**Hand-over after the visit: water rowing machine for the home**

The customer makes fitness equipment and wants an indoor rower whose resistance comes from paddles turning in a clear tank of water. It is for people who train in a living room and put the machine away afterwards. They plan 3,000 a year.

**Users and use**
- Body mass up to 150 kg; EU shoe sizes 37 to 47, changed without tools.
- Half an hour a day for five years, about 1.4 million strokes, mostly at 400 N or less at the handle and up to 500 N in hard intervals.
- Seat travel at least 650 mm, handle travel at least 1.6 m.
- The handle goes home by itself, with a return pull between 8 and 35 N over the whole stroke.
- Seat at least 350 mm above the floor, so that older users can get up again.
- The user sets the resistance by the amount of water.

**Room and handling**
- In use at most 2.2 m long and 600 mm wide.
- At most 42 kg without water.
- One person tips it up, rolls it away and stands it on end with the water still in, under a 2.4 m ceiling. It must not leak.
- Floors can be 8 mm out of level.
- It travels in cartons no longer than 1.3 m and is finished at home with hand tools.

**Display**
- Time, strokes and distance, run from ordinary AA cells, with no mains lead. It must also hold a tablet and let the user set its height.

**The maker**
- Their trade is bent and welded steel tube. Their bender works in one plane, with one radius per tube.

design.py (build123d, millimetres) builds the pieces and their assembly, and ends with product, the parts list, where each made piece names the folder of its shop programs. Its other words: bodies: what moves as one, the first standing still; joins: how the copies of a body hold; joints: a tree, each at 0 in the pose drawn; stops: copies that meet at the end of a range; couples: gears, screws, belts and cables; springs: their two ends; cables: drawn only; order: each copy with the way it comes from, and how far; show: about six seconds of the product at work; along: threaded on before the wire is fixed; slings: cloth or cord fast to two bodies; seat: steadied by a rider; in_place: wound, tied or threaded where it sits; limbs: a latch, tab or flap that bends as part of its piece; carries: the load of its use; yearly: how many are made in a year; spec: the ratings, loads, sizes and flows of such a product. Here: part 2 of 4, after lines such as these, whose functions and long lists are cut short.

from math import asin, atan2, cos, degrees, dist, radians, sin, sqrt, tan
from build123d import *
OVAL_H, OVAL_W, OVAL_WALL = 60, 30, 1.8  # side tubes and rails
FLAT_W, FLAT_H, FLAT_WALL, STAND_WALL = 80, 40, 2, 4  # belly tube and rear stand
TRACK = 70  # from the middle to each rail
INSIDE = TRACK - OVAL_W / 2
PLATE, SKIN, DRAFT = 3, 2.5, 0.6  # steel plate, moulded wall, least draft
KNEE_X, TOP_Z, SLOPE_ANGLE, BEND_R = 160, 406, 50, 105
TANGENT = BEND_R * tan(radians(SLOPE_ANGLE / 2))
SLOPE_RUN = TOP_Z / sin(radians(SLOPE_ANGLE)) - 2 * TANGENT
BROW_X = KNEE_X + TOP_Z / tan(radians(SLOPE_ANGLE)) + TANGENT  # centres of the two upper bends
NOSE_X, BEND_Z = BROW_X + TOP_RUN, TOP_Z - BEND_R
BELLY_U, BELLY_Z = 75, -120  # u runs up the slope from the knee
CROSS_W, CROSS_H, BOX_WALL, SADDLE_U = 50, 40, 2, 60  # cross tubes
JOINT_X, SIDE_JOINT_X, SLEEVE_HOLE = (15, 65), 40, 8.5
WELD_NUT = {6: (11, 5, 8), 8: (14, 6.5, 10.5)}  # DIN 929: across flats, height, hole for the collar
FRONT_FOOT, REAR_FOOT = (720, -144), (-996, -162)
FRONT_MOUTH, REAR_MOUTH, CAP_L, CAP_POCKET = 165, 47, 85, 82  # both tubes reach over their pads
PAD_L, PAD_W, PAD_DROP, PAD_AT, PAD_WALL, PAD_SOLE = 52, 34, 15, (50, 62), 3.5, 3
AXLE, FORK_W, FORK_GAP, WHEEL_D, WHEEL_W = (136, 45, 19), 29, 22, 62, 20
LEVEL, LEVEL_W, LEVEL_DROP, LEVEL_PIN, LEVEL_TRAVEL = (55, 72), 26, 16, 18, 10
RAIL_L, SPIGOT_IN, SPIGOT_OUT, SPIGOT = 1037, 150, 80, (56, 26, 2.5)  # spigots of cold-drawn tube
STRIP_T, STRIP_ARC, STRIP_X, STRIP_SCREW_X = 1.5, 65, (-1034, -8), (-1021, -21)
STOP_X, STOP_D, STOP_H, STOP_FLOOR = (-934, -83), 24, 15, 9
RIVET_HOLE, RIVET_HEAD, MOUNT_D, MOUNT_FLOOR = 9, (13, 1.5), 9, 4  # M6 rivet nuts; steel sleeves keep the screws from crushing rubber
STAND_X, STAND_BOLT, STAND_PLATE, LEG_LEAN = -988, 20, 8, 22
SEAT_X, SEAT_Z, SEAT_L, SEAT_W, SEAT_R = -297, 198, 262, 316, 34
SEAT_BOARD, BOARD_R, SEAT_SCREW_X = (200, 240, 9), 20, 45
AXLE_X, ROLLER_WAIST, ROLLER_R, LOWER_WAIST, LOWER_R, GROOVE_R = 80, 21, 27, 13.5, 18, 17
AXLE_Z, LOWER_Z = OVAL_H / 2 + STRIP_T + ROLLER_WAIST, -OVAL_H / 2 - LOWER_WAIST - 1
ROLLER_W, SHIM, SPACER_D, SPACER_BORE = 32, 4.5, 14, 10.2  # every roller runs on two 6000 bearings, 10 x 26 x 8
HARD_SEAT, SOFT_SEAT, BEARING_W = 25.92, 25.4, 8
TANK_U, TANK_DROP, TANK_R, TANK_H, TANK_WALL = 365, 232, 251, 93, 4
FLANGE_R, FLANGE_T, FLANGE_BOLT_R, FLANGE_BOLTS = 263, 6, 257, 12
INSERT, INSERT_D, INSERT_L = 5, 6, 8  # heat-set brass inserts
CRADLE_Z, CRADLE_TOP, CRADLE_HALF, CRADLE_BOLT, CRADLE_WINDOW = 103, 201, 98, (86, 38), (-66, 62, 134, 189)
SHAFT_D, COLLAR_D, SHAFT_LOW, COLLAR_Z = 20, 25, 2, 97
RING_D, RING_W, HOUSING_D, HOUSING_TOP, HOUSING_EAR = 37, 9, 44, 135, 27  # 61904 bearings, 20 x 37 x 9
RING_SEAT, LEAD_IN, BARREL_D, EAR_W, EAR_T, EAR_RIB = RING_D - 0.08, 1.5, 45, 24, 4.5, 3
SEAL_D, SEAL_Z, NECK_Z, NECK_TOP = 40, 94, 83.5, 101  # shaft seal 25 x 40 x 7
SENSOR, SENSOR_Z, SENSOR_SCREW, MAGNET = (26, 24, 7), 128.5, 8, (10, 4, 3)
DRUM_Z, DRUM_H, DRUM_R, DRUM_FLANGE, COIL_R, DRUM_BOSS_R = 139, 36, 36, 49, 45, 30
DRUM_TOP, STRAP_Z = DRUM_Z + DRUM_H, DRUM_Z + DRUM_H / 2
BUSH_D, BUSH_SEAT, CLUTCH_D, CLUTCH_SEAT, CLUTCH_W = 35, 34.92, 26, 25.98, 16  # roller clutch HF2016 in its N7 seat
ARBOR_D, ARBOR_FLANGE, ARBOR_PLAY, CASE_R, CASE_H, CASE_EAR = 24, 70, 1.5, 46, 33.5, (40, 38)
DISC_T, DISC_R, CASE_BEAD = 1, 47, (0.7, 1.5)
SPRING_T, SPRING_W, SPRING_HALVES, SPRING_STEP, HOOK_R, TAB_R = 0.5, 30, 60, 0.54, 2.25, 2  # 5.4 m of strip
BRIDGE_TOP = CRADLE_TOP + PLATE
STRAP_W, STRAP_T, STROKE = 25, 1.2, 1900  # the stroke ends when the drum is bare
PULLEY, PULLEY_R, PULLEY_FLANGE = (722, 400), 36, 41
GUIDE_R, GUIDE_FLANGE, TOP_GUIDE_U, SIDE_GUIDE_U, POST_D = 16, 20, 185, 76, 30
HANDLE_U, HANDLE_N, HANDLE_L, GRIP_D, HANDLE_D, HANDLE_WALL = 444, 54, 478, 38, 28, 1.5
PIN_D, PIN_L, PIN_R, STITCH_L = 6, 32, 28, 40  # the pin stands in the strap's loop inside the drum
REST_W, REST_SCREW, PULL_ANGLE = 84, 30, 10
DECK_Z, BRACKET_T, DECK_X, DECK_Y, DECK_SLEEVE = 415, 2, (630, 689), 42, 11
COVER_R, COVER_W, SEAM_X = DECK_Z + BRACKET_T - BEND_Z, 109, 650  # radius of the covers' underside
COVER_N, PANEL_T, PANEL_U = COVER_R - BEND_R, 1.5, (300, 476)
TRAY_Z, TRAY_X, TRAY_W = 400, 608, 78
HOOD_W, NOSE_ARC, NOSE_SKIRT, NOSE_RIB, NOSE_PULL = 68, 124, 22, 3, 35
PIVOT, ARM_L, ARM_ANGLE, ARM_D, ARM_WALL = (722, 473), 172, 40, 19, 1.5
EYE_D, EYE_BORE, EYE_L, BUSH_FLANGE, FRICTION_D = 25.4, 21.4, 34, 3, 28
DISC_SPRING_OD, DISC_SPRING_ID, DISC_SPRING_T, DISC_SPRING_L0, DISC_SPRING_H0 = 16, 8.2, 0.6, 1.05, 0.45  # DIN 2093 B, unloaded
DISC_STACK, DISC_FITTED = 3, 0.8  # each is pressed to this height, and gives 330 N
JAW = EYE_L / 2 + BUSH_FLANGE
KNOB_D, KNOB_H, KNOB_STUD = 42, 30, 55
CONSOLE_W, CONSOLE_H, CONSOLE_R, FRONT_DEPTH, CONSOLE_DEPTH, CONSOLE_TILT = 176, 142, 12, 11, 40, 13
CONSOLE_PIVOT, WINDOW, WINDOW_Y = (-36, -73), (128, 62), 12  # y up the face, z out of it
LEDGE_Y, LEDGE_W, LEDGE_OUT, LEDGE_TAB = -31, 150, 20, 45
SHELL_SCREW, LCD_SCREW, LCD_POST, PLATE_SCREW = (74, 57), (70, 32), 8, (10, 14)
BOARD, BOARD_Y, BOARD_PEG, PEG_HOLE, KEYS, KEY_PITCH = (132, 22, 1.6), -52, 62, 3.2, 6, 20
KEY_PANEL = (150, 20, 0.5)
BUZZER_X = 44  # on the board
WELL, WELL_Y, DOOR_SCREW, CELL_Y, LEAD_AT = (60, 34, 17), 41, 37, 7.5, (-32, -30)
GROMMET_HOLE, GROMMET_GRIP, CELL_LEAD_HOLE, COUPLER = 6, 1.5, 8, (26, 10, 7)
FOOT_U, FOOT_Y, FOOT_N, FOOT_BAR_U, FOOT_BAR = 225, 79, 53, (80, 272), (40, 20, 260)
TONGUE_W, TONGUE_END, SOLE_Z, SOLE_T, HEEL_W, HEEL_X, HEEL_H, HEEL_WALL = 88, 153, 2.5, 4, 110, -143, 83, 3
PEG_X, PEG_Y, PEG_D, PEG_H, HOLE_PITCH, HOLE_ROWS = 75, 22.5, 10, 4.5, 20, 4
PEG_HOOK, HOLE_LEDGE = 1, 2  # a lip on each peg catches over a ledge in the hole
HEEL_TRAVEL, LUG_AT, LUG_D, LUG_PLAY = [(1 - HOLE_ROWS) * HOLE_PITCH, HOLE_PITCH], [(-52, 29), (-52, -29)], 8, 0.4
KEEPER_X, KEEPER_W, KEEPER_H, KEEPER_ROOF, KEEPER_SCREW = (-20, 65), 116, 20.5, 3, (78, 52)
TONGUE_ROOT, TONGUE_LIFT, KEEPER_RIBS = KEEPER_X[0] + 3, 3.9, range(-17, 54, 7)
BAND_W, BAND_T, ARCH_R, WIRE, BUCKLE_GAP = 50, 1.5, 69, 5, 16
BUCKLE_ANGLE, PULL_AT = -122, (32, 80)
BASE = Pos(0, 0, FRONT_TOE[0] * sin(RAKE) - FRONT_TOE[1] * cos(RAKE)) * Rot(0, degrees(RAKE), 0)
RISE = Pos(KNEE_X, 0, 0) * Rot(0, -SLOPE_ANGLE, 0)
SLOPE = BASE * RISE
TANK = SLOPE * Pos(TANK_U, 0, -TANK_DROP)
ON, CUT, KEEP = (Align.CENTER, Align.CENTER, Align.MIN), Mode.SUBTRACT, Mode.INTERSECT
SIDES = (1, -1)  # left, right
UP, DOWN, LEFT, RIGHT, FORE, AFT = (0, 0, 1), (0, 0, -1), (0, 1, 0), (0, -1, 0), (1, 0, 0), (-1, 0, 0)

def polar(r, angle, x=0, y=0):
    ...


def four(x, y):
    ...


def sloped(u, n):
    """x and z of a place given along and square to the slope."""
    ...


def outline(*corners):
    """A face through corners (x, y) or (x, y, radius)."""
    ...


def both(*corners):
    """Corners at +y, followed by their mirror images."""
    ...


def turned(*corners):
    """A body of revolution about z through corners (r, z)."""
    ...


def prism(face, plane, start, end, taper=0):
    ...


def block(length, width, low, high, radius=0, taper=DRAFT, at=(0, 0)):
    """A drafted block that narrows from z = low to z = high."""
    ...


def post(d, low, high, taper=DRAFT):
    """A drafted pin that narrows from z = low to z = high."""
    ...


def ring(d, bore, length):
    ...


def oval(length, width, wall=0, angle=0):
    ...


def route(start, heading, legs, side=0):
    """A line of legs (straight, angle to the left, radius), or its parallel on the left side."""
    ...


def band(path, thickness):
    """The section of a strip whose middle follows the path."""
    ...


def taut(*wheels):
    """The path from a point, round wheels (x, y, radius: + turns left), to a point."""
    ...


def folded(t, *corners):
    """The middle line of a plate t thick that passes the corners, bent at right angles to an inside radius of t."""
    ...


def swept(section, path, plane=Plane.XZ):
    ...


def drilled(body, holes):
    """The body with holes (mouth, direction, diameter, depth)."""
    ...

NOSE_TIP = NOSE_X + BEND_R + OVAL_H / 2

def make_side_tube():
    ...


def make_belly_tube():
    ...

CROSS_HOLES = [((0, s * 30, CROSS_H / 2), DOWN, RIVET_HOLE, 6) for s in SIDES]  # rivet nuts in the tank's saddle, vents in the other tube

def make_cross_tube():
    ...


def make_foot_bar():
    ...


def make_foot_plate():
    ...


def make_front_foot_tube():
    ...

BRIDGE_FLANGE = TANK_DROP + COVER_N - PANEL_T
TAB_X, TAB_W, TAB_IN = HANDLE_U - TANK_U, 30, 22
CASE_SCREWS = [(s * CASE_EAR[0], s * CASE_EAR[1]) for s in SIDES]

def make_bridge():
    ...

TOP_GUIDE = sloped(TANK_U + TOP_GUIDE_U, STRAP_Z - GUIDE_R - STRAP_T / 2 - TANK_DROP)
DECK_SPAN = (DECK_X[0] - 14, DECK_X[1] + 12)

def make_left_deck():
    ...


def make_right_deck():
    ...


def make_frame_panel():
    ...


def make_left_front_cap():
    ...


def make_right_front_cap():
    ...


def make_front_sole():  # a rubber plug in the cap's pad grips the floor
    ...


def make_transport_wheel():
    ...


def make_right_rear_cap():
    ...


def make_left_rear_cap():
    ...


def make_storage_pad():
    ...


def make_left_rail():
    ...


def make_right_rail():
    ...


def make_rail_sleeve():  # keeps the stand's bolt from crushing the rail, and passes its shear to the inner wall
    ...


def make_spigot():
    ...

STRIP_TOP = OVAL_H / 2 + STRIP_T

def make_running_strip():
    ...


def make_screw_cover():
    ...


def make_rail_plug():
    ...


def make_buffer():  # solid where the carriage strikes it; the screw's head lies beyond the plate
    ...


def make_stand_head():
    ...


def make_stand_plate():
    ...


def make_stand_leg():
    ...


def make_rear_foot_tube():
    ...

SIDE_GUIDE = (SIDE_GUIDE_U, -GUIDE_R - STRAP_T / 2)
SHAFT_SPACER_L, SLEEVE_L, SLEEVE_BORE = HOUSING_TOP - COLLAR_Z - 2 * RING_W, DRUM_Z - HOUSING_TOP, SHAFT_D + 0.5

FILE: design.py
def make_sleeve():
    return ring(COLLAR_D, SLEEVE_BORE, SLEEVE_L)

def make_drum():
    seat, bush, hub = RING_SEAT / 2, BUSH_SEAT / 2, RING_D / 2 + 2.5
    with BuildPart() as drum:
        add(turned((seat, LEAD_IN), (seat + 0.4, 0), (DRUM_FLANGE, 0), (DRUM_FLANGE, 2.2), (DRUM_R, 3), (DRUM_R, DRUM_H - 3), (DRUM_FLANGE, DRUM_H - 2.2), (DRUM_FLANGE, DRUM_H), (DRUM_R - 2.7, DRUM_H),
                   (DRUM_R - 3.1, 3), (hub + 0.1, 3), (hub - 0.3, DRUM_H), (seat, DRUM_H), (seat, DRUM_H - RING_W), (bush, DRUM_H - RING_W), (bush, RING_W), (seat, RING_W)))
        with PolarLocations((hub + DRUM_R - 2) / 2, 7, 45, 315):  # ribs tie the barrel to the hub
            add(block(DRUM_R - hub, 2.4, 2, DRUM_H))
        with PolarLocations(DRUM_BOSS_R, 4, 45):  # for the arbor's screws above, and the magnets' below
            add(post(8, 2, DRUM_H))
            add(block(4, 7, 2, DRUM_H, at=(2, 0)))
            add(post(2.8, DRUM_H, DRUM_H / 2 + 1), mode=CUT)
            add(post(2.8, 0, DRUM_H / 2 - 1), mode=CUT)
        with Locations((DRUM_R - 1.5, 0, DRUM_H / 2)):
            Box(4, 3, STRAP_W + 1, mode=CUT)  # the strap's flat loop passes here, and the pin is put in behind
    return drum.part


BUSH_L = DRUM_H - 2 * RING_W


def make_clutch_bush():  # a straight knurl carries the torque into the drum, and is drawn smooth
    return turned((CLUTCH_SEAT / 2, 0), (BUSH_D / 2, 0), (BUSH_D / 2, BUSH_L - 0.5), (BUSH_D / 2 - 0.5, BUSH_L), (CLUTCH_SEAT / 2, BUSH_L))


ARBOR_TOP = BRIDGE_TOP + CASE_H + SKIN - DRUM_TOP
DISC_Z = BRIDGE_TOP + CASE_BEAD[1]
SPRING_Z, SPRING_R = DISC_Z + DISC_T + 0.5, ARBOR_D / 2 + 0.7


def arbor_slit():
    """Takes the spring's inner hook."""
    return block(8, 2.4, ARBOR_TOP, SPRING_Z - DRUM_TOP - 0.5, at=(ARBOR_D / 2, TAB_R))


def make_spring_arbor():
    r = ARBOR_D / 2
    with BuildPart() as arbor:
        add(turned((14, 0), (ARBOR_FLANGE / 2, 0), (ARBOR_FLANGE / 2, 3), (17, 3), (16.7, 10), (r + 0.2, 16), (r - 0.2, ARBOR_TOP), (r - 2.8, ARBOR_TOP), (r - 2.4, 14), (13.7, 9)))
        with PolarLocations(DRUM_BOSS_R, 4, 45):
            Cylinder(1.9, 3, align=ON, mode=CUT)
        add(arbor_slit(), mode=CUT)
    return arbor.part


SPRING_OUT = SPRING_R + SPRING_HALVES * SPRING_STEP - SPRING_STEP
SPRING_PATH = ((SPRING_R - TAB_R - 4, TAB_R), 0, [(4, -90, TAB_R), *[(0, -180, SPRING_R + k * SPRING_STEP) for k in range(SPRING_HALVES)], (0, 180, HOOK_R), (0, 12, SPRING_OUT + 2 * HOOK_R)])
SPRING_HOOK = route(*SPRING_PATH)[-2] @ 0.5


def make_rewind_spring():  # its outer end passes through the case's wall and is folded back round it
    return prism(band(SPRING_PATH, SPRING_T), Plane.XY, 0, SPRING_W)


SPRING_DISC = (2 * DISC_R - 0.2, ARBOR_D + 2 * ARBOR_PLAY, DISC_T)


def make_spring_disc():
    return ring(*SPRING_DISC)


def case_slit():
    """Takes the spring's outer hook."""
    return block(8, 3, 0, CASE_H, at=(CASE_R, SPRING_HOOK.Y + SPRING_T / 2))


def make_spring_case():
    bead, rise = CASE_BEAD
    with BuildPart() as case:
        with Locations(Rot(0, 0, degrees(atan2(*CASE_EAR[::-1])))):
            add(block(2 * dist((0, 0), CASE_EAR) + 13, 13, 0, 3, 6.4))
        add(post(2 * CASE_R + 2 * SKIN, 0, CASE_H + SKIN))
        add(post(2 * CASE_R, 0, CASE_H), mode=CUT)
        add(turned((0, 0), (DISC_R - 0.1, 0), (DISC_R - bead, 1), (DISC_R - bead, rise), (DISC_R, rise), (DISC_R, rise + DISC_T + 0.2), (0, rise + DISC_T + 0.2)), mode=CUT)  # the disc snaps into this groove, and shuts the spring in
        Cylinder(ARBOR_D / 2 + ARBOR_PLAY, CASE_H + SKIN, align=ON, mode=CUT)
        with Locations(CASE_SCREWS):
            Cylinder(2.75, 3, align=ON, mode=CUT)
        add(case_slit(), mode=CUT)
    return case.part


# Strap and handle

HANDLE_AT = sloped(HANDLE_U, HANDLE_N)
TWIST = (SIDE_GUIDE_U + 12, TOP_GUIDE_U - 12)
STRAP_RUN = taut((*HANDLE_AT, 0), (BROW_X, BEND_Z, BEND_Z - PULLEY[1] - PULLEY_R - STRAP_T / 2), (*PULLEY, -PULLEY_R - STRAP_T / 2), (*TOP_GUIDE, GUIDE_R + STRAP_T / 2), (*sloped(TANK_U + TWIST[1], STRAP_Z - TANK_DROP), 0))
DRUM_RUN = taut((TWIST[0], 0, 0), (*SIDE_GUIDE, GUIDE_R + STRAP_T / 2), (0, 0, -COIL_R - STRAP_T / 2))


# The pull strap is one length of webbing with a loop sewn at each end, drawn as the three stretches that move differently

def strap_end():
    """From the loop round the handle's tube, under the grip, over the cover and round the pulley."""
    start, heading, legs = STRAP_RUN
    with BuildPart() as strap:
        with BuildSketch(Plane.XZ):
            add(band((start, heading, legs[:2]), STRAP_T))
            add(band((start, heading, [(HANDLE_D / 2 + STITCH_L, 0, 0)]), 2 * STRAP_T))
            with Locations(HANDLE_AT):
                Circle(HANDLE_D / 2 + STRAP_T)
                Circle(HANDLE_D / 2, mode=CUT)
        extrude(amount=STRAP_W / 2, both=True)
    return strap.part


def strap_run():
    """Round both guides, with a quarter twist between them."""
    edge = route(*STRAP_RUN)[4]
    with BuildPart() as strap:
        add(prism(band((tuple(edge @ 0)[:2], degrees(atan2((edge % 0).Y, (edge % 0).X)), STRAP_RUN[2][2:]), STRAP_T), Plane.XZ, -STRAP_W / 2, STRAP_W / 2))
        with Locations(RISE * Pos(TANK_U, 0, STRAP_Z - TANK_DROP)):
            add(Solid.extrude_linear_with_rotation(Plane.YZ.offset(TWIST[0]) * Face.make_rect(STRAP_T, STRAP_W), (TWIST[0], 0, 0), (TWIST[1] - TWIST[0], 0, 0), 90))
            add(prism(band(DRUM_RUN, STRAP_T), Plane.XY, -STRAP_W / 2, STRAP_W / 2))
    return strap.part


def strap_coil():
    """Seven and a half turns on the drum, and the loop round its pin."""
    with BuildPart() as strap:
        with BuildSketch():
            Circle(COIL_R)
            Circle(DRUM_R, mode=CUT)
            with Locations((DRUM_R - 2, 0)):
                Rectangle(6, 2 * STRAP_T)
            with Locations((PIN_R, 0)):
                Circle(PIN_D / 2 + STRAP_T)
                Circle(PIN_D / 2, mode=CUT)
        extrude(amount=STRAP_W / 2, both=True)
    return strap.part


HANDLE_SLOT, GRIP_BORE = (STRAP_W + 6, 4), HANDLE_D - 0.8


def make_handle_tube():
    with BuildPart() as tube:
        with BuildSketch(Plane.XZ):
            Circle(HANDLE_D / 2)
            Circle(HANDLE_D / 2 - HANDLE_WALL, mode=CUT)
        extrude(amount=HANDLE_L / 2, both=True)
    return tube.part


def make_grip():
    with BuildPart() as grip:
        with Locations(Location((0, HANDLE_L / 2, 0), (90, 0, 0))):
            add(ring(GRIP_D, GRIP_BORE, HANDLE_L))
        add(prism(oval(*HANDLE_SLOT, angle=90), Plane.XY, 0, GRIP_D), mode=CUT)
    return grip.part


def make_handle_plug():
    r = HANDLE_D / 2 - HANDLE_WALL
    return turned((0, 3.5), (r - 2, 3.5), (r - 1.8, -14), (r - 0.3, -14), (r + 0.25, -12), (r + 0.4, 0), (GRIP_D / 2 - 0.5, 0), (GRIP_D / 2 - 0.52, 2), (r, 6, 6), (0, 6))


REST_H = HANDLE_N - COVER_N - SKIN


def rest_body(less=0):
    """The cradle, or the room under it: x up the slope from the handle, z from the cover."""
    with BuildPart() as body:
        with BuildSketch(Plane.XZ):
            add(outline((-25, -9), (38, -9), (36, 18), (24.5, REST_H + 12), (GRIP_D / 2 + 0.3, REST_H + 12), (GRIP_D / 2 - 0.2, REST_H - 4), (-GRIP_D / 2 + 1, REST_H - 10), (-24, REST_H - 10)))
            with Locations((0, REST_H)):
                Circle(GRIP_D / 2, mode=CUT)
            if less:
                offset(amount=-less, kind=Kind.INTERSECTION)
        extrude(amount=REST_W, both=True)
        add(block(100, REST_W - 2 * less, 0, 60, taper=3), mode=KEEP)
        add(block(60 + 2 * less, STRAP_W + 7 + 2 * less, 60, 15 - less, taper=1, at=(30, 0)), mode=CUT)  # open between the horns, since a bar across them would chafe the strap
    return body.part


def make_handle_rest():
    with BuildPart() as rest:
        add(rest_body())
        add(rest_body(4), mode=CUT)
        with Locations([(0, s * REST_SCREW) for s in SIDES]):
            add(post(20.5, REST_H - GRIP_D / 2 - 0.5, 0, 1))
            add(post(13.6, REST_H, MOUNT_FLOOR, 1), mode=CUT)
            Cylinder(MOUNT_D / 2, MOUNT_FLOOR, align=ON, mode=CUT)
    return rest.part


# Covers

def sector(centre, radius, start, end):
    """A slice of a disc, between two angles from the vertical."""
    with BuildSketch() as face:
        with BuildLine():
            arc = CenterArc(centre, radius, 90 - end, end - start)
            Polyline(arc @ 1, centre, arc @ 0)
        make_face()
    return face.sketch


COVER_START = sloped(HANDLE_U - 27, COVER_N + SKIN / 2)
TOP_COVER_PATH = (COVER_START, SLOPE_ANGLE, [(TANGENT + SLOPE_RUN - HANDLE_U + 27, -SLOPE_ANGLE, COVER_R + SKIN / 2), (SEAM_X - BROW_X - 0.3, 0, 0)])
TOP_COVER_HOLES = [((sloped(HANDLE_U, COVER_N + SKIN)[0], s * REST_SCREW, sloped(HANDLE_U, COVER_N + SKIN)[1]), (sin(radians(SLOPE_ANGLE)), 0, -cos(radians(SLOPE_ANGLE))), MOUNT_D + 0.5, SKIN + 1) for s in SIDES]


def under_top_cover(lift=0):
    """All that lies under the top cover's middle surface, lifted."""
    edges = route(*TOP_COVER_PATH, lift)
    corners = [edges[-1] @ 1, (SEAM_X - 0.3, BEND_Z), ((edges[0] @ 0).X, BEND_Z), edges[0] @ 0]
    return prism(Face(Wire([*edges, *Wire.make_polygon(corners, close=False).edges()])), Plane.XZ, -TRACK, TRACK)


def tray(grow=0):
    return block(200 + 2 * grow, TRAY_W + 2 * grow, TRAY_Z - grow, TRAY_Z + 25, 8 + grow, -10, (TRAY_X - 100, 0))


def top_cover():
    with BuildPart() as cover:
        add(prism(band(TOP_COVER_PATH, SKIN), Plane.XZ, -TRACK, TRACK))
        add(tray(SKIN) & under_top_cover())
        add(tray(), mode=CUT)
        add(block(2 * SEAM_X, COVER_W + 0.8, COVER_START[1] - 5, DECK_Z + 10, at=(SEAM_X, 0)), mode=KEEP)
    return drilled(cover.part, [((DECK_X[0], s * DECK_Y, DECK_Z), UP, DECK_SLEEVE + 0.2, 10) for s in SIDES])


def make_top_cover():
    return drilled(top_cover(), TOP_COVER_HOLES)


NOSE_PATH = ((SEAM_X, BEND_Z + COVER_R + SKIN / 2), 0, [(NOSE_X - SEAM_X, -NOSE_ARC, COVER_R + SKIN / 2), (NOSE_SKIRT, 0, 0)])
NOSE_FRAME = Pos(NOSE_X, 0, BEND_Z) * Rot(0, NOSE_PULL, 0)
NOSE_HOLES = [*[((DECK_X[1], s * DECK_Y, DECK_Z + 5), DOWN, DECK_SLEEVE + 0.2, 5) for s in SIDES], *[((PIVOT[0], s * HOOD_W / 2, PIVOT[1]), (0, -s, 0), 20, 8) for s in SIDES]]

def hood(less=0):
    """The hood over the arm's pivot, or the room in it, which is open toward the seat."""
    x, z = PIVOT
    with BuildPart() as body:
        with BuildSketch(Plane.XZ):
            add(outline((x - 95, z - 92), (x + 85, z - 92), (x + 45, z + 12, 45), (x - 11, z + 23, 14)))
            if less:
                offset(amount=-less, kind=Kind.INTERSECTION)
                add(outline((x - 120, z - 80), (x - 60, z - 80), (x - 12, z + 14), (x - 45, z + 35)))
        extrude(amount=TRACK, both=True)
        add(block(400, HOOD_W - 2 * less + 3, z - 100, z + 30, taper=1.8, at=PIVOT[:1] + (0,)), mode=KEEP)
    return body.part


def under_nose(lift=0):
    edges = route(*NOSE_PATH, lift)
    end = edges[-1] @ 1
    corners = [end, polar(150, -90 - NOSE_PULL, end.X, end.Y), (SEAM_X - 60, BEND_Z), (SEAM_X - 60, (edges[0] @ 0).Y), edges[0] @ 0]
    return prism(Face(Wire([*edges, *Wire.make_polygon(corners, close=False).edges()])), Plane.XZ, -TRACK, TRACK)


def arm_slot():
    return NOSE_FRAME * block(60, ARM_D + 4, 200, 120, at=(-135, 0))


def nose_cover():
    with BuildPart() as ribs:
        with Locations(NOSE_FRAME):
            with Locations((0, 25), (0, -25)):
                add(block(80, 3, 96, -NOSE_SKIRT, taper=0.5, at=(110, 0)))
            with Locations([(COVER_R * sin(radians(a - NOSE_PULL)), 0, COVER_R * cos(radians(a - NOSE_PULL))) for a in (45, 60, 75, 90)]):
                add(block(2, COVER_W, 4, -12))
        add(prism(band(NOSE_PATH, 2 * NOSE_RIB + SKIN) & sector((NOSE_X, BEND_Z), 2 * COVER_R, 38, 150), Plane.XZ, 4 - COVER_W / 2, COVER_W / 2 - 4) & under_nose(), mode=KEEP)
    with BuildPart() as cover:
        add(prism(band(NOSE_PATH, SKIN), Plane.XZ, -TRACK, TRACK))
        add(hood() - under_nose())
        add(hood(SKIN), mode=CUT)
        with Locations(NOSE_FRAME):
            add(block(400, COVER_W + 0.8, -NOSE_SKIRT, 200), mode=KEEP)
        add(arm_slot(), mode=CUT)
        add(ribs.part)
    return cover.part


def make_nose_cover():
    return drilled(nose_cover(), NOSE_HOLES)


# Console

CHEEK = JAW + BRACKET_T / 2
BRACKET_SECTION = folded(BRACKET_T, (INSIDE - 2, DECK_Z + BRACKET_T / 2), (CHEEK, DECK_Z + BRACKET_T / 2), (CHEEK, PIVOT[1] + 20))


def bracket(hole):
    (x, z), t, rim = PIVOT, BRACKET_T, FRICTION_D / 2 + 0.5
    rear, low = DECK_SPAN[0] + 3, DECK_Z + 4 * t
    with BuildPart() as plate:
        add(prism(band(BRACKET_SECTION, t), Plane.YZ, SEAM_X + 16, x + 20))
        add(prism(outline((SEAM_X + 16, DECK_Z - 1), (x + rim, DECK_Z - 1), (x + rim, z + rim, 14), (x - 10, z + rim, 12), (SEAM_X + 16, low)), Plane.XZ, 0, -INSIDE), mode=KEEP)
        add(prism(outline((rear, DECK_Y - 11, 3), (SEAM_X + 17, DECK_Y - 11), (SEAM_X + 17, INSIDE - 2), (rear, INSIDE - 2, 3)), Plane.XY, DECK_Z, DECK_Z + t))
    return drilled(plate.part, [((x, JAW, z), (0, 1, 0), hole, t), *[((at, DECK_Y, DECK_Z), UP, 9, t) for at in DECK_X]])


def make_left_bracket():
    return bracket(WELD_NUT[8][2])


def make_right_bracket():
    return bracket(8.4).mirror(Plane.XZ)


COPE, LEAD_HOLE = EYE_D / 2 - 3, 30
ARM_HOLES = [((x, ARM_D / 2, 0), (0, -1, 0), GROMMET_HOLE, 4) for x in (LEAD_HOLE, ARM_L - LEAD_HOLE)]  # for the sensor's lead


def make_arm_tube():
    with BuildPart() as arm:
        with Locations(Location((COPE, 0, 0), (0, 90, 0))):
            add(ring(ARM_D, ARM_D - 2 * ARM_WALL, ARM_L - 2 * COPE))
        with Locations([Location((x, 0, 0), (90, 0, 0)) for x in (0, ARM_L)]):
            Cylinder(EYE_D / 2, EYE_L, mode=CUT)
    return drilled(arm.part, ARM_HOLES)


def make_arm_eye():
    return ring(EYE_D, EYE_BORE, EYE_L)


def make_pivot_bush():  # only the raised rim of its flange rubs, over the end of the eye
    r = EYE_BORE / 2
    return turned((4.15, BUSH_FLANGE - 0.5), (r, BUSH_FLANGE - 0.5), (r + 0.2, BUSH_FLANGE), (FRICTION_D / 2, BUSH_FLANGE), (FRICTION_D / 2, 0), (r + 0.05, 0), (r - 0.02, -6.5), (r - 0.4, -7.5),
                  (r - 1.9, -7.5), (r - 2.1, 0), (6.2, 0), (6, -7.5), (4.26, -7.5))


PLATE_SCREWS = [(x, y - 3) for x, y in four(*PLATE_SCREW)]
CONSOLE_SECTION = folded(BRACKET_T, *[(x, z) for z, x in both((CONSOLE_PIVOT[1] - 20, -CHEEK), (-CONSOLE_DEPTH - BRACKET_T / 2, -CHEEK))])


def make_console_plate():
    (y, z), t, back = CONSOLE_PIVOT, BRACKET_T, -CONSOLE_DEPTH
    with BuildPart() as plate:
        add(prism(band(CONSOLE_SECTION, t), Plane.XZ, -25, 60))
        add(prism(outline((20, back + 1), (20, back - 8), (y + 6, z - 19, 14), (y - 20, z - 7, 14), (-26, back - 8), (-26, back + 1)), Plane.YZ, -TRACK, TRACK), mode=KEEP)
    return drilled(plate.part, [((-JAW - t, y, z), (1, 0, 0), 8.4, 2 * (JAW + t)), *[((*at, back), DOWN, 4.5, t) for at in PLATE_SCREWS]])


def console_half(face, taper, edge, less=0):
    """A half of the console from the seam to the face at z = face, or the room in it."""
    end = face - less * (1 if face > -FRONT_DEPTH else -1)
    with BuildPart() as body:
        add(block(CONSOLE_W - 2 * less, CONSOLE_H - 2 * less, -FRONT_DEPTH, end, CONSOLE_R - less, taper))
        fillet(body.faces().sort_by_distance((0, 0, end))[0].edges(), edge - less)
    return body.part


FRONT_HALF, BACK_HALF = (0, 2, 7), (-CONSOLE_DEPTH, 8, 4)
LCD_SCREWS = [(x, y + WINDOW_Y) for x, y in four(*LCD_SCREW)]


def make_console_front():
    with BuildPart() as front:
        add(console_half(*FRONT_HALF))
        add(console_half(*FRONT_HALF, SKIN), mode=CUT)
        add(block(WINDOW[0] + 2, WINDOW[1] + 2, 0, -SKIN, 5, 20, (0, WINDOW_Y)), mode=CUT)
        add(block(*KEY_PANEL[:2], 0, -KEY_PANEL[2], KEY_PANEL[1] / 2 - 1, 10, (0, BOARD_Y)), mode=CUT)  # a sunk panel over the touch keys
        for places, d, hole, end in ((four(*SHELL_SCREW), 6.5, 2.3, FRONT_DEPTH), (LCD_SCREWS, 5, 1.75, LCD_POST)):
            with Locations(places):
                add(post(d, -1, -end))
                add(post(hole, -end, -2, 0), mode=CUT)
        with Locations([(s * BOARD_PEG, BOARD_Y) for s in SIDES]):
            add(post(3, -1, -5))
        with Locations([(s * LEDGE_TAB, LEDGE_Y - SKIN / 2) for s in SIDES]):
            Box(16.2, SKIN + 0.2, 3 * SKIN, mode=CUT)
    return front.part


def make_console_back():
    back, (length, width, depth) = -CONSOLE_DEPTH, WELL
    with BuildPart() as shell:
        add(console_half(*BACK_HALF))
        add(console_half(*BACK_HALF, SKIN), mode=CUT)
        add(block(length + 4, width + 4, back + 1, back + depth + 2, 3, at=(0, WELL_Y)))
        add(block(length, width, back, back + depth, 1, at=(0, WELL_Y)), mode=CUT)
        with Locations(four(*SHELL_SCREW)):
            add(post(11, back + 1, -FRONT_DEPTH))
            add(post(7, back, -FRONT_DEPTH - SKIN), mode=CUT)
            add(post(3.2, back, -FRONT_DEPTH, 0), mode=CUT)
        for places, d, hole, deep in ((PLATE_SCREWS, 8.5, 3.4, 12), ([(s * DOOR_SCREW, WELL_Y) for s in SIDES], 6.5, 2.3, 9)):
            with Locations(places):
                add(post(d, back + 1, back + deep + 2))
                add(post(hole, back, back + deep), mode=CUT)
        with Locations((length / 2 - 7, WELL_Y, back + depth)):
            Cylinder(CELL_LEAD_HOLE / 2, 3 * SKIN, mode=CUT)  # passes the battery holder's plug
        with Locations((*LEAD_AT, back)):
            Cylinder(GROMMET_HOLE / 2, 3 * SKIN, mode=CUT)
        with Locations((*LEAD_AT, back + GROMMET_GRIP)):
            Cylinder(5.5, SKIN, align=ON, mode=CUT)  # thins the wall for the grommet
        with Locations((-BUZZER_X, BOARD_Y, back)), GridLocations(6, 6, 3, 2):
            Cylinder(1.5, SKIN, align=ON, mode=CUT)  # let the buzzer's sound out
    return shell.part


def make_battery_door():
    with BuildPart() as door:
        add(block(2 * DOOR_SCREW + 10, WELL[1] + 4, 0, 2, 4))
        with GridLocations(2 * DOOR_SCREW, 0, 2, 1):
            Cylinder(1.6, 2, align=ON, mode=CUT)
    return door.part


def make_tablet_ledge():
    """z up the console's face, -y out of it."""
    w = LEDGE_W / 2
    lip = outline((-w, -8), (w, -8), (w - 0.5, 18, 5), (w - 14, 18, 12), (w - 34, 9, 25), (34 - w, 9, 25), (14 - w, 18, 12), (0.5 - w, 18, 5))
    with BuildPart() as ledge:
        add(prism(lip, Plane.XZ, LEDGE_OUT - 2, LEDGE_OUT + 4))
        add(block(2 * LEDGE_W, 3, -8, 18, at=(0, -LEDGE_OUT - 1)), mode=KEEP)
        add(block(LEDGE_W - 10, LEDGE_OUT + 1, -8, 0, at=(0, -(LEDGE_OUT + 1) / 2)))
        add(block(LEDGE_W - 15, LEDGE_OUT - 3, -8, -SKIN, at=(0, -(LEDGE_OUT + 1) / 2)), mode=CUT)
        with Locations([(s * LEDGE_TAB, 1.5, -SKIN / 2) for s in SIDES]):
            Box(16, 6, SKIN)
    return ledge.part


def make_circuit_board():
    with BuildPart() as board:
        with BuildSketch():
            Rectangle(*BOARD[:2])
            with GridLocations(2 * BOARD_PEG, 0, 2, 1):
                Circle(PEG_HOLE / 2, mode=CUT)
        extrude(amount=BOARD[2])
    return board.part


# Footrests

def heel_cup(less=0):
    """The flared cup behind the heel, or the room in it."""
    with BuildPart() as cup:
        for z, bulge in ((SOLE_Z, 5), (HEEL_H - 28, 30), (HEEL_H + 1, 31)):
            y, x = HEEL_W / 2 - 1.5 + z / 50 - less, HEEL_X - z / 50 + less
            with BuildSketch(Plane.XY.offset(z)):
                with BuildLine():
                    ThreePointArc((x, y), (x - bulge, 0), (x, -y))
                    Polyline((x, -y), (KEEPER_X[0], -y), (KEEPER_X[0], y), (x, y))
                make_face()
        loft(ruled=True)
    return cup.part


SOLE_TOP, LUG_END = SOLE_Z + SOLE_T, -PLATE - LUG_PLAY
HEEL_RIM = [(-78, SOLE_TOP), (-100, 19, 25), (HEEL_X + 6, HEEL_H, 4), (HEEL_X - 45, HEEL_H)]


def above_heel():
    return prism(outline((TONGUE_END + 40, SOLE_TOP), *HEEL_RIM, (HEEL_X - 90, HEEL_H), (HEEL_X - 90, 2 * HEEL_H), (TONGUE_END + 40, 2 * HEEL_H)), Plane.XZ, -HEEL_W, HEEL_W)


def heel_window():
    return block(16, 44, HEEL_H, SOLE_TOP + 2, at=(HEEL_X - 19, 0))


def lug_hole():
    return post(2.9, LUG_END, SOLE_TOP - 0.9)


def make_heel_support():
    with BuildPart() as heel:
        add(heel_cup())
        add(heel_cup(HEEL_WALL), mode=CUT)
        add(above_heel(), mode=CUT)
        with Locations((-70, 0)):
            Box(100, 2 * HEEL_W, HEEL_H, align=(Align.MIN, Align.CENTER, Align.MIN), mode=CUT)
        add(heel_window(), mode=CUT)
        add(heel_cup() & block(80, 2 * HEEL_W, SOLE_Z, SOLE_TOP, at=(HEEL_X + 25, 0)))
        wide = HEEL_W / 2 - 2
        add(prism(outline(*both((TONGUE_END, TONGUE_W / 2, 10), (KEEPER_X[0] - 1, TONGUE_W / 2), (KEEPER_X[0] - 14, wide, 8), (HEEL_X + 20, wide))), Plane.XY, SOLE_Z, SOLE_TOP, DRAFT))
        with Locations([((HEEL_X + KEEPER_X[0]) / 2, y, 0) for y in (-42, -14, 14, 42)]):
            Box(KEEPER_X[0] - HEEL_X, 2.5, SOLE_Z, align=ON)  # runners
        with Locations(LUG_AT):
            add(post(LUG_D, SOLE_Z, LUG_END))
            add(lug_hole(), mode=CUT)
        with BuildSketch(Plane.XY.offset(SOLE_TOP)):
            with Locations((-47, 0)), GridLocations(8.5, 0, 6, 1):
                SlotOverall(80, 4, rotation=90)
            with Locations((PEG_X + 2.5 * HOLE_PITCH, 0)):
                SlotOverall(22, 3.5, rotation=90)
        extrude(amount=1.2)
        with Locations([(PEG_X + k * HOLE_PITCH, 0, SOLE_TOP) for k in range(-1, HOLE_ROWS)]):
            Cylinder(5, 1.2, mode=CUT)
            with GridLocations(0, 2 * PEG_Y, 1, 2):
                Cylinder(PEG_D / 2 + 0.3, 2 * SOLE_T, mode=CUT)
                Cylinder(PEG_D / 2 + 0.3 + PEG_HOOK, 2 * (SOLE_T - HOLE_LEDGE), mode=CUT)
    return heel.part


TUNNEL = TONGUE_W + 0.6


def keeper_tunnel():
    """The way for the tongue, and a wider mouth for the sole. Ribs that clear the lifted tongue carry the ball of the foot."""
    (low, high), roof = KEEPER_X, KEEPER_H - KEEPER_ROOF
    with BuildPart() as tunnel:
        add(block(high - low + 1, TUNNEL, 0, roof, at=((low + high) / 2, 0)))
        add(block(2 * HOLE_PITCH, KEEPER_W - 2 * SKIN, 0, roof, at=(low, 0)))
        for x in KEEPER_RIBS:
            add(block(2.2, KEEPER_W, roof, SOLE_TOP + 0.6 + (x - TONGUE_ROOT - HEEL_TRAVEL[0]) * tan(radians(TONGUE_LIFT)), at=(x, 0)), mode=CUT)
    return tunnel.part


def peg_window():
    """Undercuts the upper side of a peg, from below."""
    with BuildSketch() as window:
        add(sector((0, 0), PEG_D / 2 + 1.5, 10, 170))
        Circle(PEG_D / 2 - PEG_HOOK, mode=CUT)
    return prism(window.sketch, Plane.XY, 0, SOLE_Z + HOLE_LEDGE + 0.4)


def make_heel_keeper():
    low, high = KEEPER_X
    with BuildPart() as keeper:
        add(block(high - low, KEEPER_W, 0, KEEPER_H, 2, 1, ((low + high) / 2, 0)))
        add(keeper_tunnel(), mode=CUT)
        with Locations([(0, s * (KEEPER_W + TUNNEL) / 4) for s in SIDES]):
            add(block(high - low - HOLE_PITCH - 2 * SKIN, (KEEPER_W - TUNNEL) / 2 - 2 * SKIN, 0, KEEPER_H - KEEPER_ROOF, at=((low + HOLE_PITCH + high) / 2, 0)), mode=CUT)
            add(block(4, (KEEPER_W - TUNNEL) / 2 - 1, 0, SOLE_Z, at=(high, 0)))
        add(block(23, KEEPER_W + 2, 0, SOLE_Z, 5, at=(high + 12.5, 0)))
        for s in SIDES:
            with Locations((PEG_X, s * PEG_Y)):
                add(post(PEG_D, SOLE_Z, SOLE_Z + PEG_H))
                add(post(3.5, 0, SOLE_Z + PEG_H - SKIN), mode=CUT)
                add(peg_window(), mode=CUT)
            with Locations((KEEPER_SCREW[0], s * KEEPER_SCREW[1])):
                Cylinder(2.75, SOLE_Z, align=ON, mode=CUT)
    return keeper.part


WRAP = (WIRE + BAND_T) / 2
BUCKLE_TOP = polar(ARCH_R + WRAP + 0.1, 140, 0, 1)
BUCKLE_LOW = polar(BUCKLE_GAP, BUCKLE_ANGLE, *BUCKLE_TOP)
UNDER = -PLATE - BAND_T / 2
FOOT_STRAP_PATH = taut((*polar(15, -99, *BUCKLE_LOW), 0), (*BUCKLE_LOW, WRAP), (WRAP - ARCH_R, UNDER + WRAP, WRAP), (ARCH_R - WRAP, UNDER + WRAP, WRAP), (0, 1, ARCH_R),
                       (*BUCKLE_TOP, -WRAP), (-1, -5, -ARCH_R - 7.8), (*PULL_AT, -WRAP), (*polar(15, 191, *PULL_AT), 0))


def make_foot_strap():
    """From the buckle's lower bar under the plate, over the foot, through the buckle and back to the pull ring."""
    return prism(band(FOOT_STRAP_PATH, BAND_T), Plane.YZ, -BAND_W / 2, BAND_W / 2)


BAR = BAND_W / 2 + 1
BUCKLE_PATH = ((-BAR, 0), 0, [(2 * BAR, 180, BUCKLE_GAP / 2)] * 2)
PULL_PATH = ((-BAR - 2, 0), 0, [(2 * BAR + 4, 90, 8), (0, 180, BAR + 10), (0, 90, 8)])


# Bought parts

def socket(body, across, top, depth):
    with BuildPart() as part:
        add(body)
        with BuildSketch(Plane.XY.offset(top)):
            RegularPolygon(across / 2, 6, major_radius=False)
        extrude(amount=-depth, mode=CUT)
    return part.part


def hexagon(across, height, bore=0):
    with BuildPart() as part:
        with BuildSketch():
            RegularPolygon(across / 2, 6, major_radius=False)
            if bore:
                Circle(bore / 2, mode=CUT)
        extrude(amount=height)
    return part.part


def shank(d, length):
    return [(0, -length), (0.44 * d, -length), (d / 2, 0.06 * d - length), (d / 2, 0)]


def button_screw(d, length):
    r, h = {5: 4.75}.get(d, 0.875 * d), 0.55 * d
    return socket(turned(*shank(d, length), (r, 0), (r, 0.15 * h), (0.91 * r, 0.4 * h), (0.68 * r, 0.77 * h), (0.42 * r, h), (0, h)), 0.6 * d, h, 0.3 * d)


def pan_screw(d, length, pointed=True):
    r, h = 0.95 * d, 0.83 * d
    stem = [(0, -length), (0.1 * d, -length), (d / 2, 0.8 * d - length), (d / 2, 0)] if pointed else shank(d, length)
    with BuildPart() as screw:
        add(turned(*stem, (r, 0), (r, 0.55 * h), (0.65 * r, h), (0, h)))
        with Locations((0, 0, h)), PolarLocations(0, 2, 0, 180):
            Box(d, 0.2 * d, h, mode=CUT)
    return screw.part


def hex_bolt(d, length):
    return turned(*shank(d, length), (0, 0)) + hexagon(*{8: (13, 5.3), 10: (16, 6.4)}[d])


def lock_nut(d):
    across, height, top = {3: (5.5, 2.4, 4), 5: (8, 4.7, 6.2), 6: (10, 5.2, 7), 10: (16, 8.4, 11.4)}[d]
    return hexagon(across, height, d) + turned((d / 2, height), (0.47 * across, height), (0.4 * across, top), (d / 2, top))


def cap_nut():
    return hexagon(13, 6.4, 8) + turned((4, 6.4), (6.15, 6.4), (6.15, 16, 6), (0, 16), (0, 9.6), (4, 9.6))


def weld_nut(d):
    across, height, hole = WELD_NUT[d]
    return hexagon(across, height, d) + Pos(0, 0, -0.8) * ring(hole - 0.1, d, 0.8)


def threaded_insert():
    return turned((INSERT / 2, 0), (INSERT_D / 2, 0), (INSERT_D / 2, -INSERT_L), (INSERT / 2, -INSERT_L))


def make_disc_spring_disc():
    with BuildPart() as disc:
        with BuildSketch(Plane.XZ):  # the cone's section; T is measured upright, so that L0 = H0 + T
            Polygon((DISC_SPRING_OD / 2, 0), (DISC_SPRING_OD / 2, DISC_SPRING_T), (DISC_SPRING_ID / 2, DISC_SPRING_L0), (DISC_SPRING_ID / 2, DISC_SPRING_H0), align=None)
            fillet(vertices(), 0.12 * DISC_SPRING_T)
        revolve(axis=Axis.Z)
    return disc.part


def wire_ring(path):
    with BuildSketch() as wire:
        Circle(WIRE / 2)
    return swept(wire.sketch, path, Plane.XY)


def reed_sensor():  # two contacts 12 apart close one after the other under each magnet, which tells pull from return
    with BuildPart() as sensor:
        Box(SENSOR[0], SENSOR[2], SENSOR[1], align=ON)
        with GridLocations(2 * SENSOR_SCREW, 0, 2, 1):
            Cylinder(1.15, 8, align=ON, mode=CUT)
    return sensor.part


def sleeve_bolt(length):  # ribs under the head bite into the hole and keep it from turning; they are left off
    return turned((3, -length), (4, -length), (4, 0), (7.5, 0), (7.5, 0.6), (4, 2), (0, 2.4), (0, 18 - length), (3, 18 - length))


def tee_nut():
    return turned((3, -7.7), (3.85, -7.7), (3.85, 0), (9.5, 0), (9.5, 1.3), (3, 1.3))  # without its prongs


def rivet_nut():  # as it is before its neck is folded behind the wall
    d, rise = RIVET_HEAD
    return turned((3, -14), (4.45, -14), (4.45, 0), (d / 2, 0), (d / 2, rise), (3.6, rise), (3.6, -7.5), (3, -7.5))


def grommet():
    r, t = GROMMET_HOLE / 2, GROMMET_GRIP
    return turned((2, t), (r + 1.5, t, 0.6), (r + 1.5, 0, 0.6), (r, 0), (r, -t), (r + 1.5, -t, 0.6), (r + 1.5, -2 * t, 0.6), (2, -2 * t))


def cable_tie():  # takes a pull on the sensor's lead
    with BuildPart() as tie:
        add(ring(5, 3, 2.5))
        with Locations((3.6, 0)):
            Box(3.6, 4.5, 3.5, align=ON)
    return tie.part


def shaft_seal():
    r = COLLAR_D / 2
    return turned((r + 7, 0), (SEAL_D / 2, 0.7), (SEAL_D / 2, 6.3), (r + 7, 7), (r + 5.4, 7), (r + 5.4, 2), (r + 2.1, 2), (r + 2.8, 4.6), (r + 2.1, 6.6), (r + 1.6, 6.6), (r, 5), (r + 1.5, 0))


def clamp_knob():
    with BuildPart() as knob:
        with BuildSketch(Plane.XY.offset(KNOB_H - 14)) as star:
            Circle(KNOB_D / 2)
            with PolarLocations(KNOB_D / 2 + 6, 6):
                Circle(9.5, mode=CUT)
            fillet(star.vertices(), 2.5)
        extrude(amount=14)
        fillet(knob.faces().sort_by(Axis.Z)[-1].edges(), 1.5)
        add(turned(*shank(8, KNOB_STUD), (8.5, 0), (8.5, KNOB_H - 14), (0, KNOB_H - 14)))
        with Locations((0, 0, KNOB_H)):
            Cylinder(12, 2, mode=CUT)
    return knob.part

def display():
    with BuildPart() as module:
        with BuildSketch():
            Rectangle(2 * LCD_SCREW[0] + 6, 2 * LCD_SCREW[1] + 7)
            with Locations(four(*LCD_SCREW)):
                Circle(1.25, mode=CUT)
        extrude(amount=-1.6)
        Box(WINDOW[0] + 5, WINDOW[1] + 5, LCD_POST - SKIN - 0.3, align=ON)
    return module.part


def battery_holder():
    with BuildPart() as holder:
        Box(57, 32, 14, align=ON)
        with Locations((0, 0, 1.5)):
            Box(54, 29.6, 14, align=ON, mode=CUT)
        with Locations([Location((x, y, 8.65), (0, 90, 0)) for x, y in four(26.15, CELL_Y)]):
            Cylinder(2.5, 2)  # contacts
    return holder.part


# Places

def on(frame, point, direction=UP):
    return frame * Plane(point, z_dir=direction).location


def copies(piece, places):
    return [place * piece for place in places]


def spot(frame, *point):
    return list((frame * Pos(*point)).position)


def way(frame, *vector):
    return [a - b for a, b in zip(spot(frame, *vector), spot(frame, 0, 0, 0))]


RAILS = [BASE * Pos(0, s * TRACK, 0) for s in SIDES]
SEAT = BASE * Pos(SEAT_X, 0, 0)
FRONT_TUBE = BASE * Pos(FRONT_FOOT[0], 0, FRONT_FOOT[1])
REAR_TUBE = BASE * Pos(REAR_FOOT[0], 0, REAR_FOOT[1]) * Rot(0, 0, 180)
FORKS = [on(FRONT_TUBE, (AXLE[0], s * (FRONT_MOUTH + AXLE[1]), AXLE[2]), (0, s, 0)) for s in SIDES]
LEVELS = [REAR_TUBE * Pos(LEVEL[0], -s * (REAR_MOUTH + LEVEL[1]), 0) for s in SIDES]
CROSSES = [SLOPE * Pos(BELLY_U, 0, 0), TANK * Pos(SADDLE_U, 0, -TANK_H - STOP_H - CROSS_H / 2)]
WHEELS = [*[on(SEAT, (x, s * TRACK, AXLE_Z), (0, s, 0)) for x in (-AXLE_X, AXLE_X) for s in SIDES], *[on(SEAT, (0, s * TRACK, LOWER_Z), (0, s, 0)) for s in SIDES],
          *[on(BASE, (x, 0, z), LEFT) for x, z in (PULLEY, TOP_GUIDE)], TANK * Pos(*SIDE_GUIDE, STRAP_Z)]
BEARINGS = [w * Pos(0, 0, z) for w in WHEELS for z in (ROLLER_W / 2 - BEARING_W, -ROLLER_W / 2)]
SHAFT_BEARINGS = [TANK * Pos(0, 0, z) for z in (COLLAR_Z, HOUSING_TOP - RING_W, DRUM_Z, DRUM_TOP - RING_W)]
FLANGE = [TANK * Pos(*polar(FLANGE_BOLT_R, k * 360 / FLANGE_BOLTS), 0) for k in range(FLANGE_BOLTS)]
BUFFERS = [*[on(BASE, (x, s * INSIDE, 0), (0, -s, 0)) for x in STOP_X for s in SIDES], *[on(CROSSES[1], hole[0]) for hole in CROSS_HOLES]]
STRIP_ENDS = [rail * Pos(x, 0, STRIP_TOP) for x in STRIP_SCREW_X for rail in RAILS]
STORAGE = [rail * Pos(NOSE_TIP, 0, BEND_Z) * Rot(0, 90, 0) for rail in RAILS]
STAND_BOLTS = [on(BASE, (STAND_X + x, s * (TRACK + OVAL_W / 2), 0), (0, s, 0)) for s in SIDES for x in (-STAND_BOLT, STAND_BOLT)]
JOINT_NUTS = [*[on(rail, (x, 0, -OVAL_H / 2), DOWN) for rail in RAILS for x in JOINT_X], *[on(BASE, (SIDE_JOINT_X, s * INSIDE, 0), (0, -s, 0)) for s in SIDES], *[on(f, (0, 0, -FORK_W / 2), DOWN) for f in FORKS]]
HANDLE = BASE * Pos(HANDLE_AT[0], 0, HANDLE_AT[1]) * Rot(0, 90 - STRAP_RUN[1], 0)
DECK_SCREWS = [BASE * Pos(x, s * DECK_Y, DECK_Z + BRACKET_T) for x in DECK_X for s in SIDES]
REST = SLOPE * Pos(HANDLE_U, 0, COVER_N + SKIN)
MOUNTS = [*[p * Pos(0, 0, STOP_FLOOR) for p in BUFFERS], *[REST * Pos(0, s * REST_SCREW, MOUNT_FLOOR) for s in SIDES]]
TANK_BOSSES = [TANK * Pos(x, y, CRADLE_Z) for x, y in four(*CRADLE_BOLT)]
SOLES = [FRONT_TUBE * Pos(PAD_AT[0], s * (FRONT_MOUTH + PAD_AT[1]), -PAD_DROP) for s in SIDES]
EARS = [TANK * Pos(x, y, CRADLE_Z) for x, y in four(HOUSING_EAR, HOUSING_EAR)]
MAGNETS = [on(TANK, (*polar(DRUM_BOSS_R, a), DRUM_Z), DOWN) for a in (45, 225)]
FEET = [SLOPE * Pos(FOOT_U, s * FOOT_Y, FOOT_N) for s in SIDES]
LUGS = [on(f, (*at, LUG_END), DOWN) for f in FEET for at in LUG_AT]
STRAPS = [FEET[0], FEET[1] * Rot(0, 0, 180)]
ARM = BASE * Pos(PIVOT[0], 0, PIVOT[1]) * Rot(0, ARM_ANGLE - 180, 0)
ARM_TIP = polar(ARM_L, 180 - ARM_ANGLE, *PIVOT)
CONSOLE = BASE * Plane((ARM_TIP[0], 0, ARM_TIP[1]), x_dir=RIGHT, z_dir=(-cos(radians(CONSOLE_TILT)), 0, sin(radians(CONSOLE_TILT)))).location * Pos(0, -CONSOLE_PIVOT[0], -CONSOLE_PIVOT[1])
TILT_ENDS = [on(ARM, (ARM_L, s * (JAW + BRACKET_T), 0), (0, s, 0)) for s in SIDES]
BATTERY = CONSOLE * Pos(0, WELL_Y, WELL[2] - CONSOLE_DEPTH) * Rot(180, 0, 0)
COUPLERS = [BASE * Pos(670, 42, 372), CONSOLE * Pos(LEAD_AT[0] - 8, LEAD_AT[1], -CONSOLE_DEPTH - 28) * Rot(0, -90, 0)]
WASHER_T = 1.6
STACK_TOP = WASHER_T + DISC_STACK * DISC_FITTED
DISCS = [on(p, (0, 0, WASHER_T + (k + 0.5) * DISC_FITTED), DOWN if k % 2 else UP) * Pos(0, 0, -DISC_SPRING_L0 / 2) for p in TILT_ENDS for k in range(DISC_STACK)]

if __name__ == "__main__":
    assembly = Compound(children=[
        *copies(make_side_tube(), RAILS),  # Side tube
        BASE * make_belly_tube(),  # Belly tube-1
        *copies(make_cross_tube(), CROSSES),  # Cross tube
        *copies(make_foot_bar(), [SLOPE * Pos(u, 0, (OVAL_H + FOOT_BAR[1]) / 2) for u in FOOT_BAR_U]),  # Foot bar
        SLOPE * Pos(0, 0, FOOT_N - PLATE) * make_foot_plate(),  # Foot plate-1
        FRONT_TUBE * make_front_foot_tube(),  # Front foot tube-1
        TANK * make_bridge(),  # Bridge-1
        BASE * make_left_deck(),  # Left deck-1
        BASE * make_right_deck(),  # Right deck-1
        *copies(weld_nut(8), [*[TANK * Pos(x, y, BRIDGE_TOP) for x, y in four(*CRADLE_BOLT)], *[on(BASE, (x, s * DECK_Y, DECK_Z - PLATE), DOWN) for s in SIDES for x in DECK_X], on(ARM, (0, JAW + BRACKET_T, 0), LEFT)]),  # Weld nut
        *copies(weld_nut(6), [on(TANK, (TAB_X, s * REST_SCREW, BRIDGE_FLANGE - PLATE), DOWN) for s in SIDES]),  # Tab nut
        SLOPE * Pos(0, 0, COVER_N - PANEL_T) * make_frame_panel(),  # Frame panel-1
        FRONT_TUBE * Pos(0, FRONT_MOUTH, 0) * make_left_front_cap(),  # Left front cap-1
        FRONT_TUBE * Pos(0, -FRONT_MOUTH, 0) * make_right_front_cap(),  # Right front cap-1
        *copies(make_front_sole(), SOLES),  # Front sole
        *copies(make_transport_wheel(), FORKS),  # Transport wheel
        *copies(make_storage_pad(), STORAGE),  # Storage pad
        RAILS[0] * make_left_rail(),  # Left rail-1
        RAILS[1] * make_right_rail(),  # Right rail-1
        *copies(make_spigot(), RAILS),  # Spigot
        *copies(make_running_strip(), RAILS),  # Running strip
        *copies(make_screw_cover(), STRIP_ENDS),  # Screw cover
        *copies(make_rail_plug(), [rail * Pos(-RAIL_L, 0, 0) * Rot(0, -90, 0) for rail in RAILS]),  # Rail plug
        *copies(make_buffer(), BUFFERS),  # Buffer
        *copies(pan_screw(4.8, 16), [*[p * Pos(0, 0, 3.5) for p in STRIP_ENDS], *[p * Pos(0, 0, 4) for p in STORAGE]]),  # Tube screw
        *copies(rivet_nut(), BUFFERS),  # Rivet nut
        *copies(ring(MOUNT_D, 6.4, STOP_FLOOR - RIVET_HEAD[1]), [p * Pos(0, 0, RIVET_HEAD[1]) for p in BUFFERS]),  # Buffer sleeve
        *copies(ring(MOUNT_D, 6.4, MOUNT_FLOOR + SKIN), [REST * Pos(0, s * REST_SCREW, -SKIN) for s in SIDES]),  # Rest sleeve
        *copies(ring(12, 6.4, WASHER_T), MOUNTS),  # Mount washer
        *copies(button_screw(6, 25), [p * Pos(0, 0, WASHER_T) for p in MOUNTS]),  # Mount screw
        *copies(ring(10, 5.3, 1), [p * Pos(0, 0, 2.5) for p in STRIP_ENDS]),  # Strip washer
        *copies(sleeve_bolt(57), [rail * Pos(x, 0, OVAL_H / 2) for rail in RAILS for x in JOINT_X]),  # Long sleeve bolt
        *copies(sleeve_bolt(27), [on(BASE, (SIDE_JOINT_X, s * (TRACK + OVAL_W / 2), 0), (0, s, 0)) for s in SIDES]),  # Short sleeve bolt
        *copies(sleeve_bolt(FORK_W), [f * Pos(0, 0, FORK_W / 2) for f in FORKS]),  # Wheel axle
        *copies(ring(12, 6.4, WASHER_T), JOINT_NUTS),  # Joint washer
        *copies(button_screw(6, 16), [*[p * Pos(0, 0, WASHER_T) for p in JOINT_NUTS], *[on(SEAT, (x, y, SEAT_Z - 2 * PLATE), DOWN) for x, y in four(SEAT_SCREW_X, TRACK)]]),  # Button screw
        BASE * Pos(STAND_X, 0, 0) * make_stand_head(),  # Stand head-1
        *copies(make_stand_plate(), [BASE * Pos(STAND_X, s * (INSIDE - STAND_PLATE), 0) * Rot(-s * 90, 0, 0) for s in SIDES]),  # Stand plate
        BASE * Pos(STAND_X, 0, -FLAT_H / 2) * Rot(0, LEG_LEAN, 0) * make_stand_leg(),  # Stand leg-1
        REAR_TUBE * make_rear_foot_tube(),  # Rear foot tube-1
        *copies(make_rail_sleeve(), [p * Pos(0, 0, -OVAL_W) for p in STAND_BOLTS]),  # Rail sleeve
        *copies(ring(20, 8.5, WASHER_T), STAND_BOLTS),  # Stand washer
        *copies(button_screw(8, 45), [p * Pos(0, 0, WASHER_T) for p in STAND_BOLTS]),  # Stand bolt
        REAR_TUBE * Pos(0, -REAR_MOUTH, 0) * make_left_rear_cap(),  # Left rear cap-1
        REAR_TUBE * Pos(0, REAR_MOUTH, 0) * make_right_rear_cap(),  # Right rear cap-1
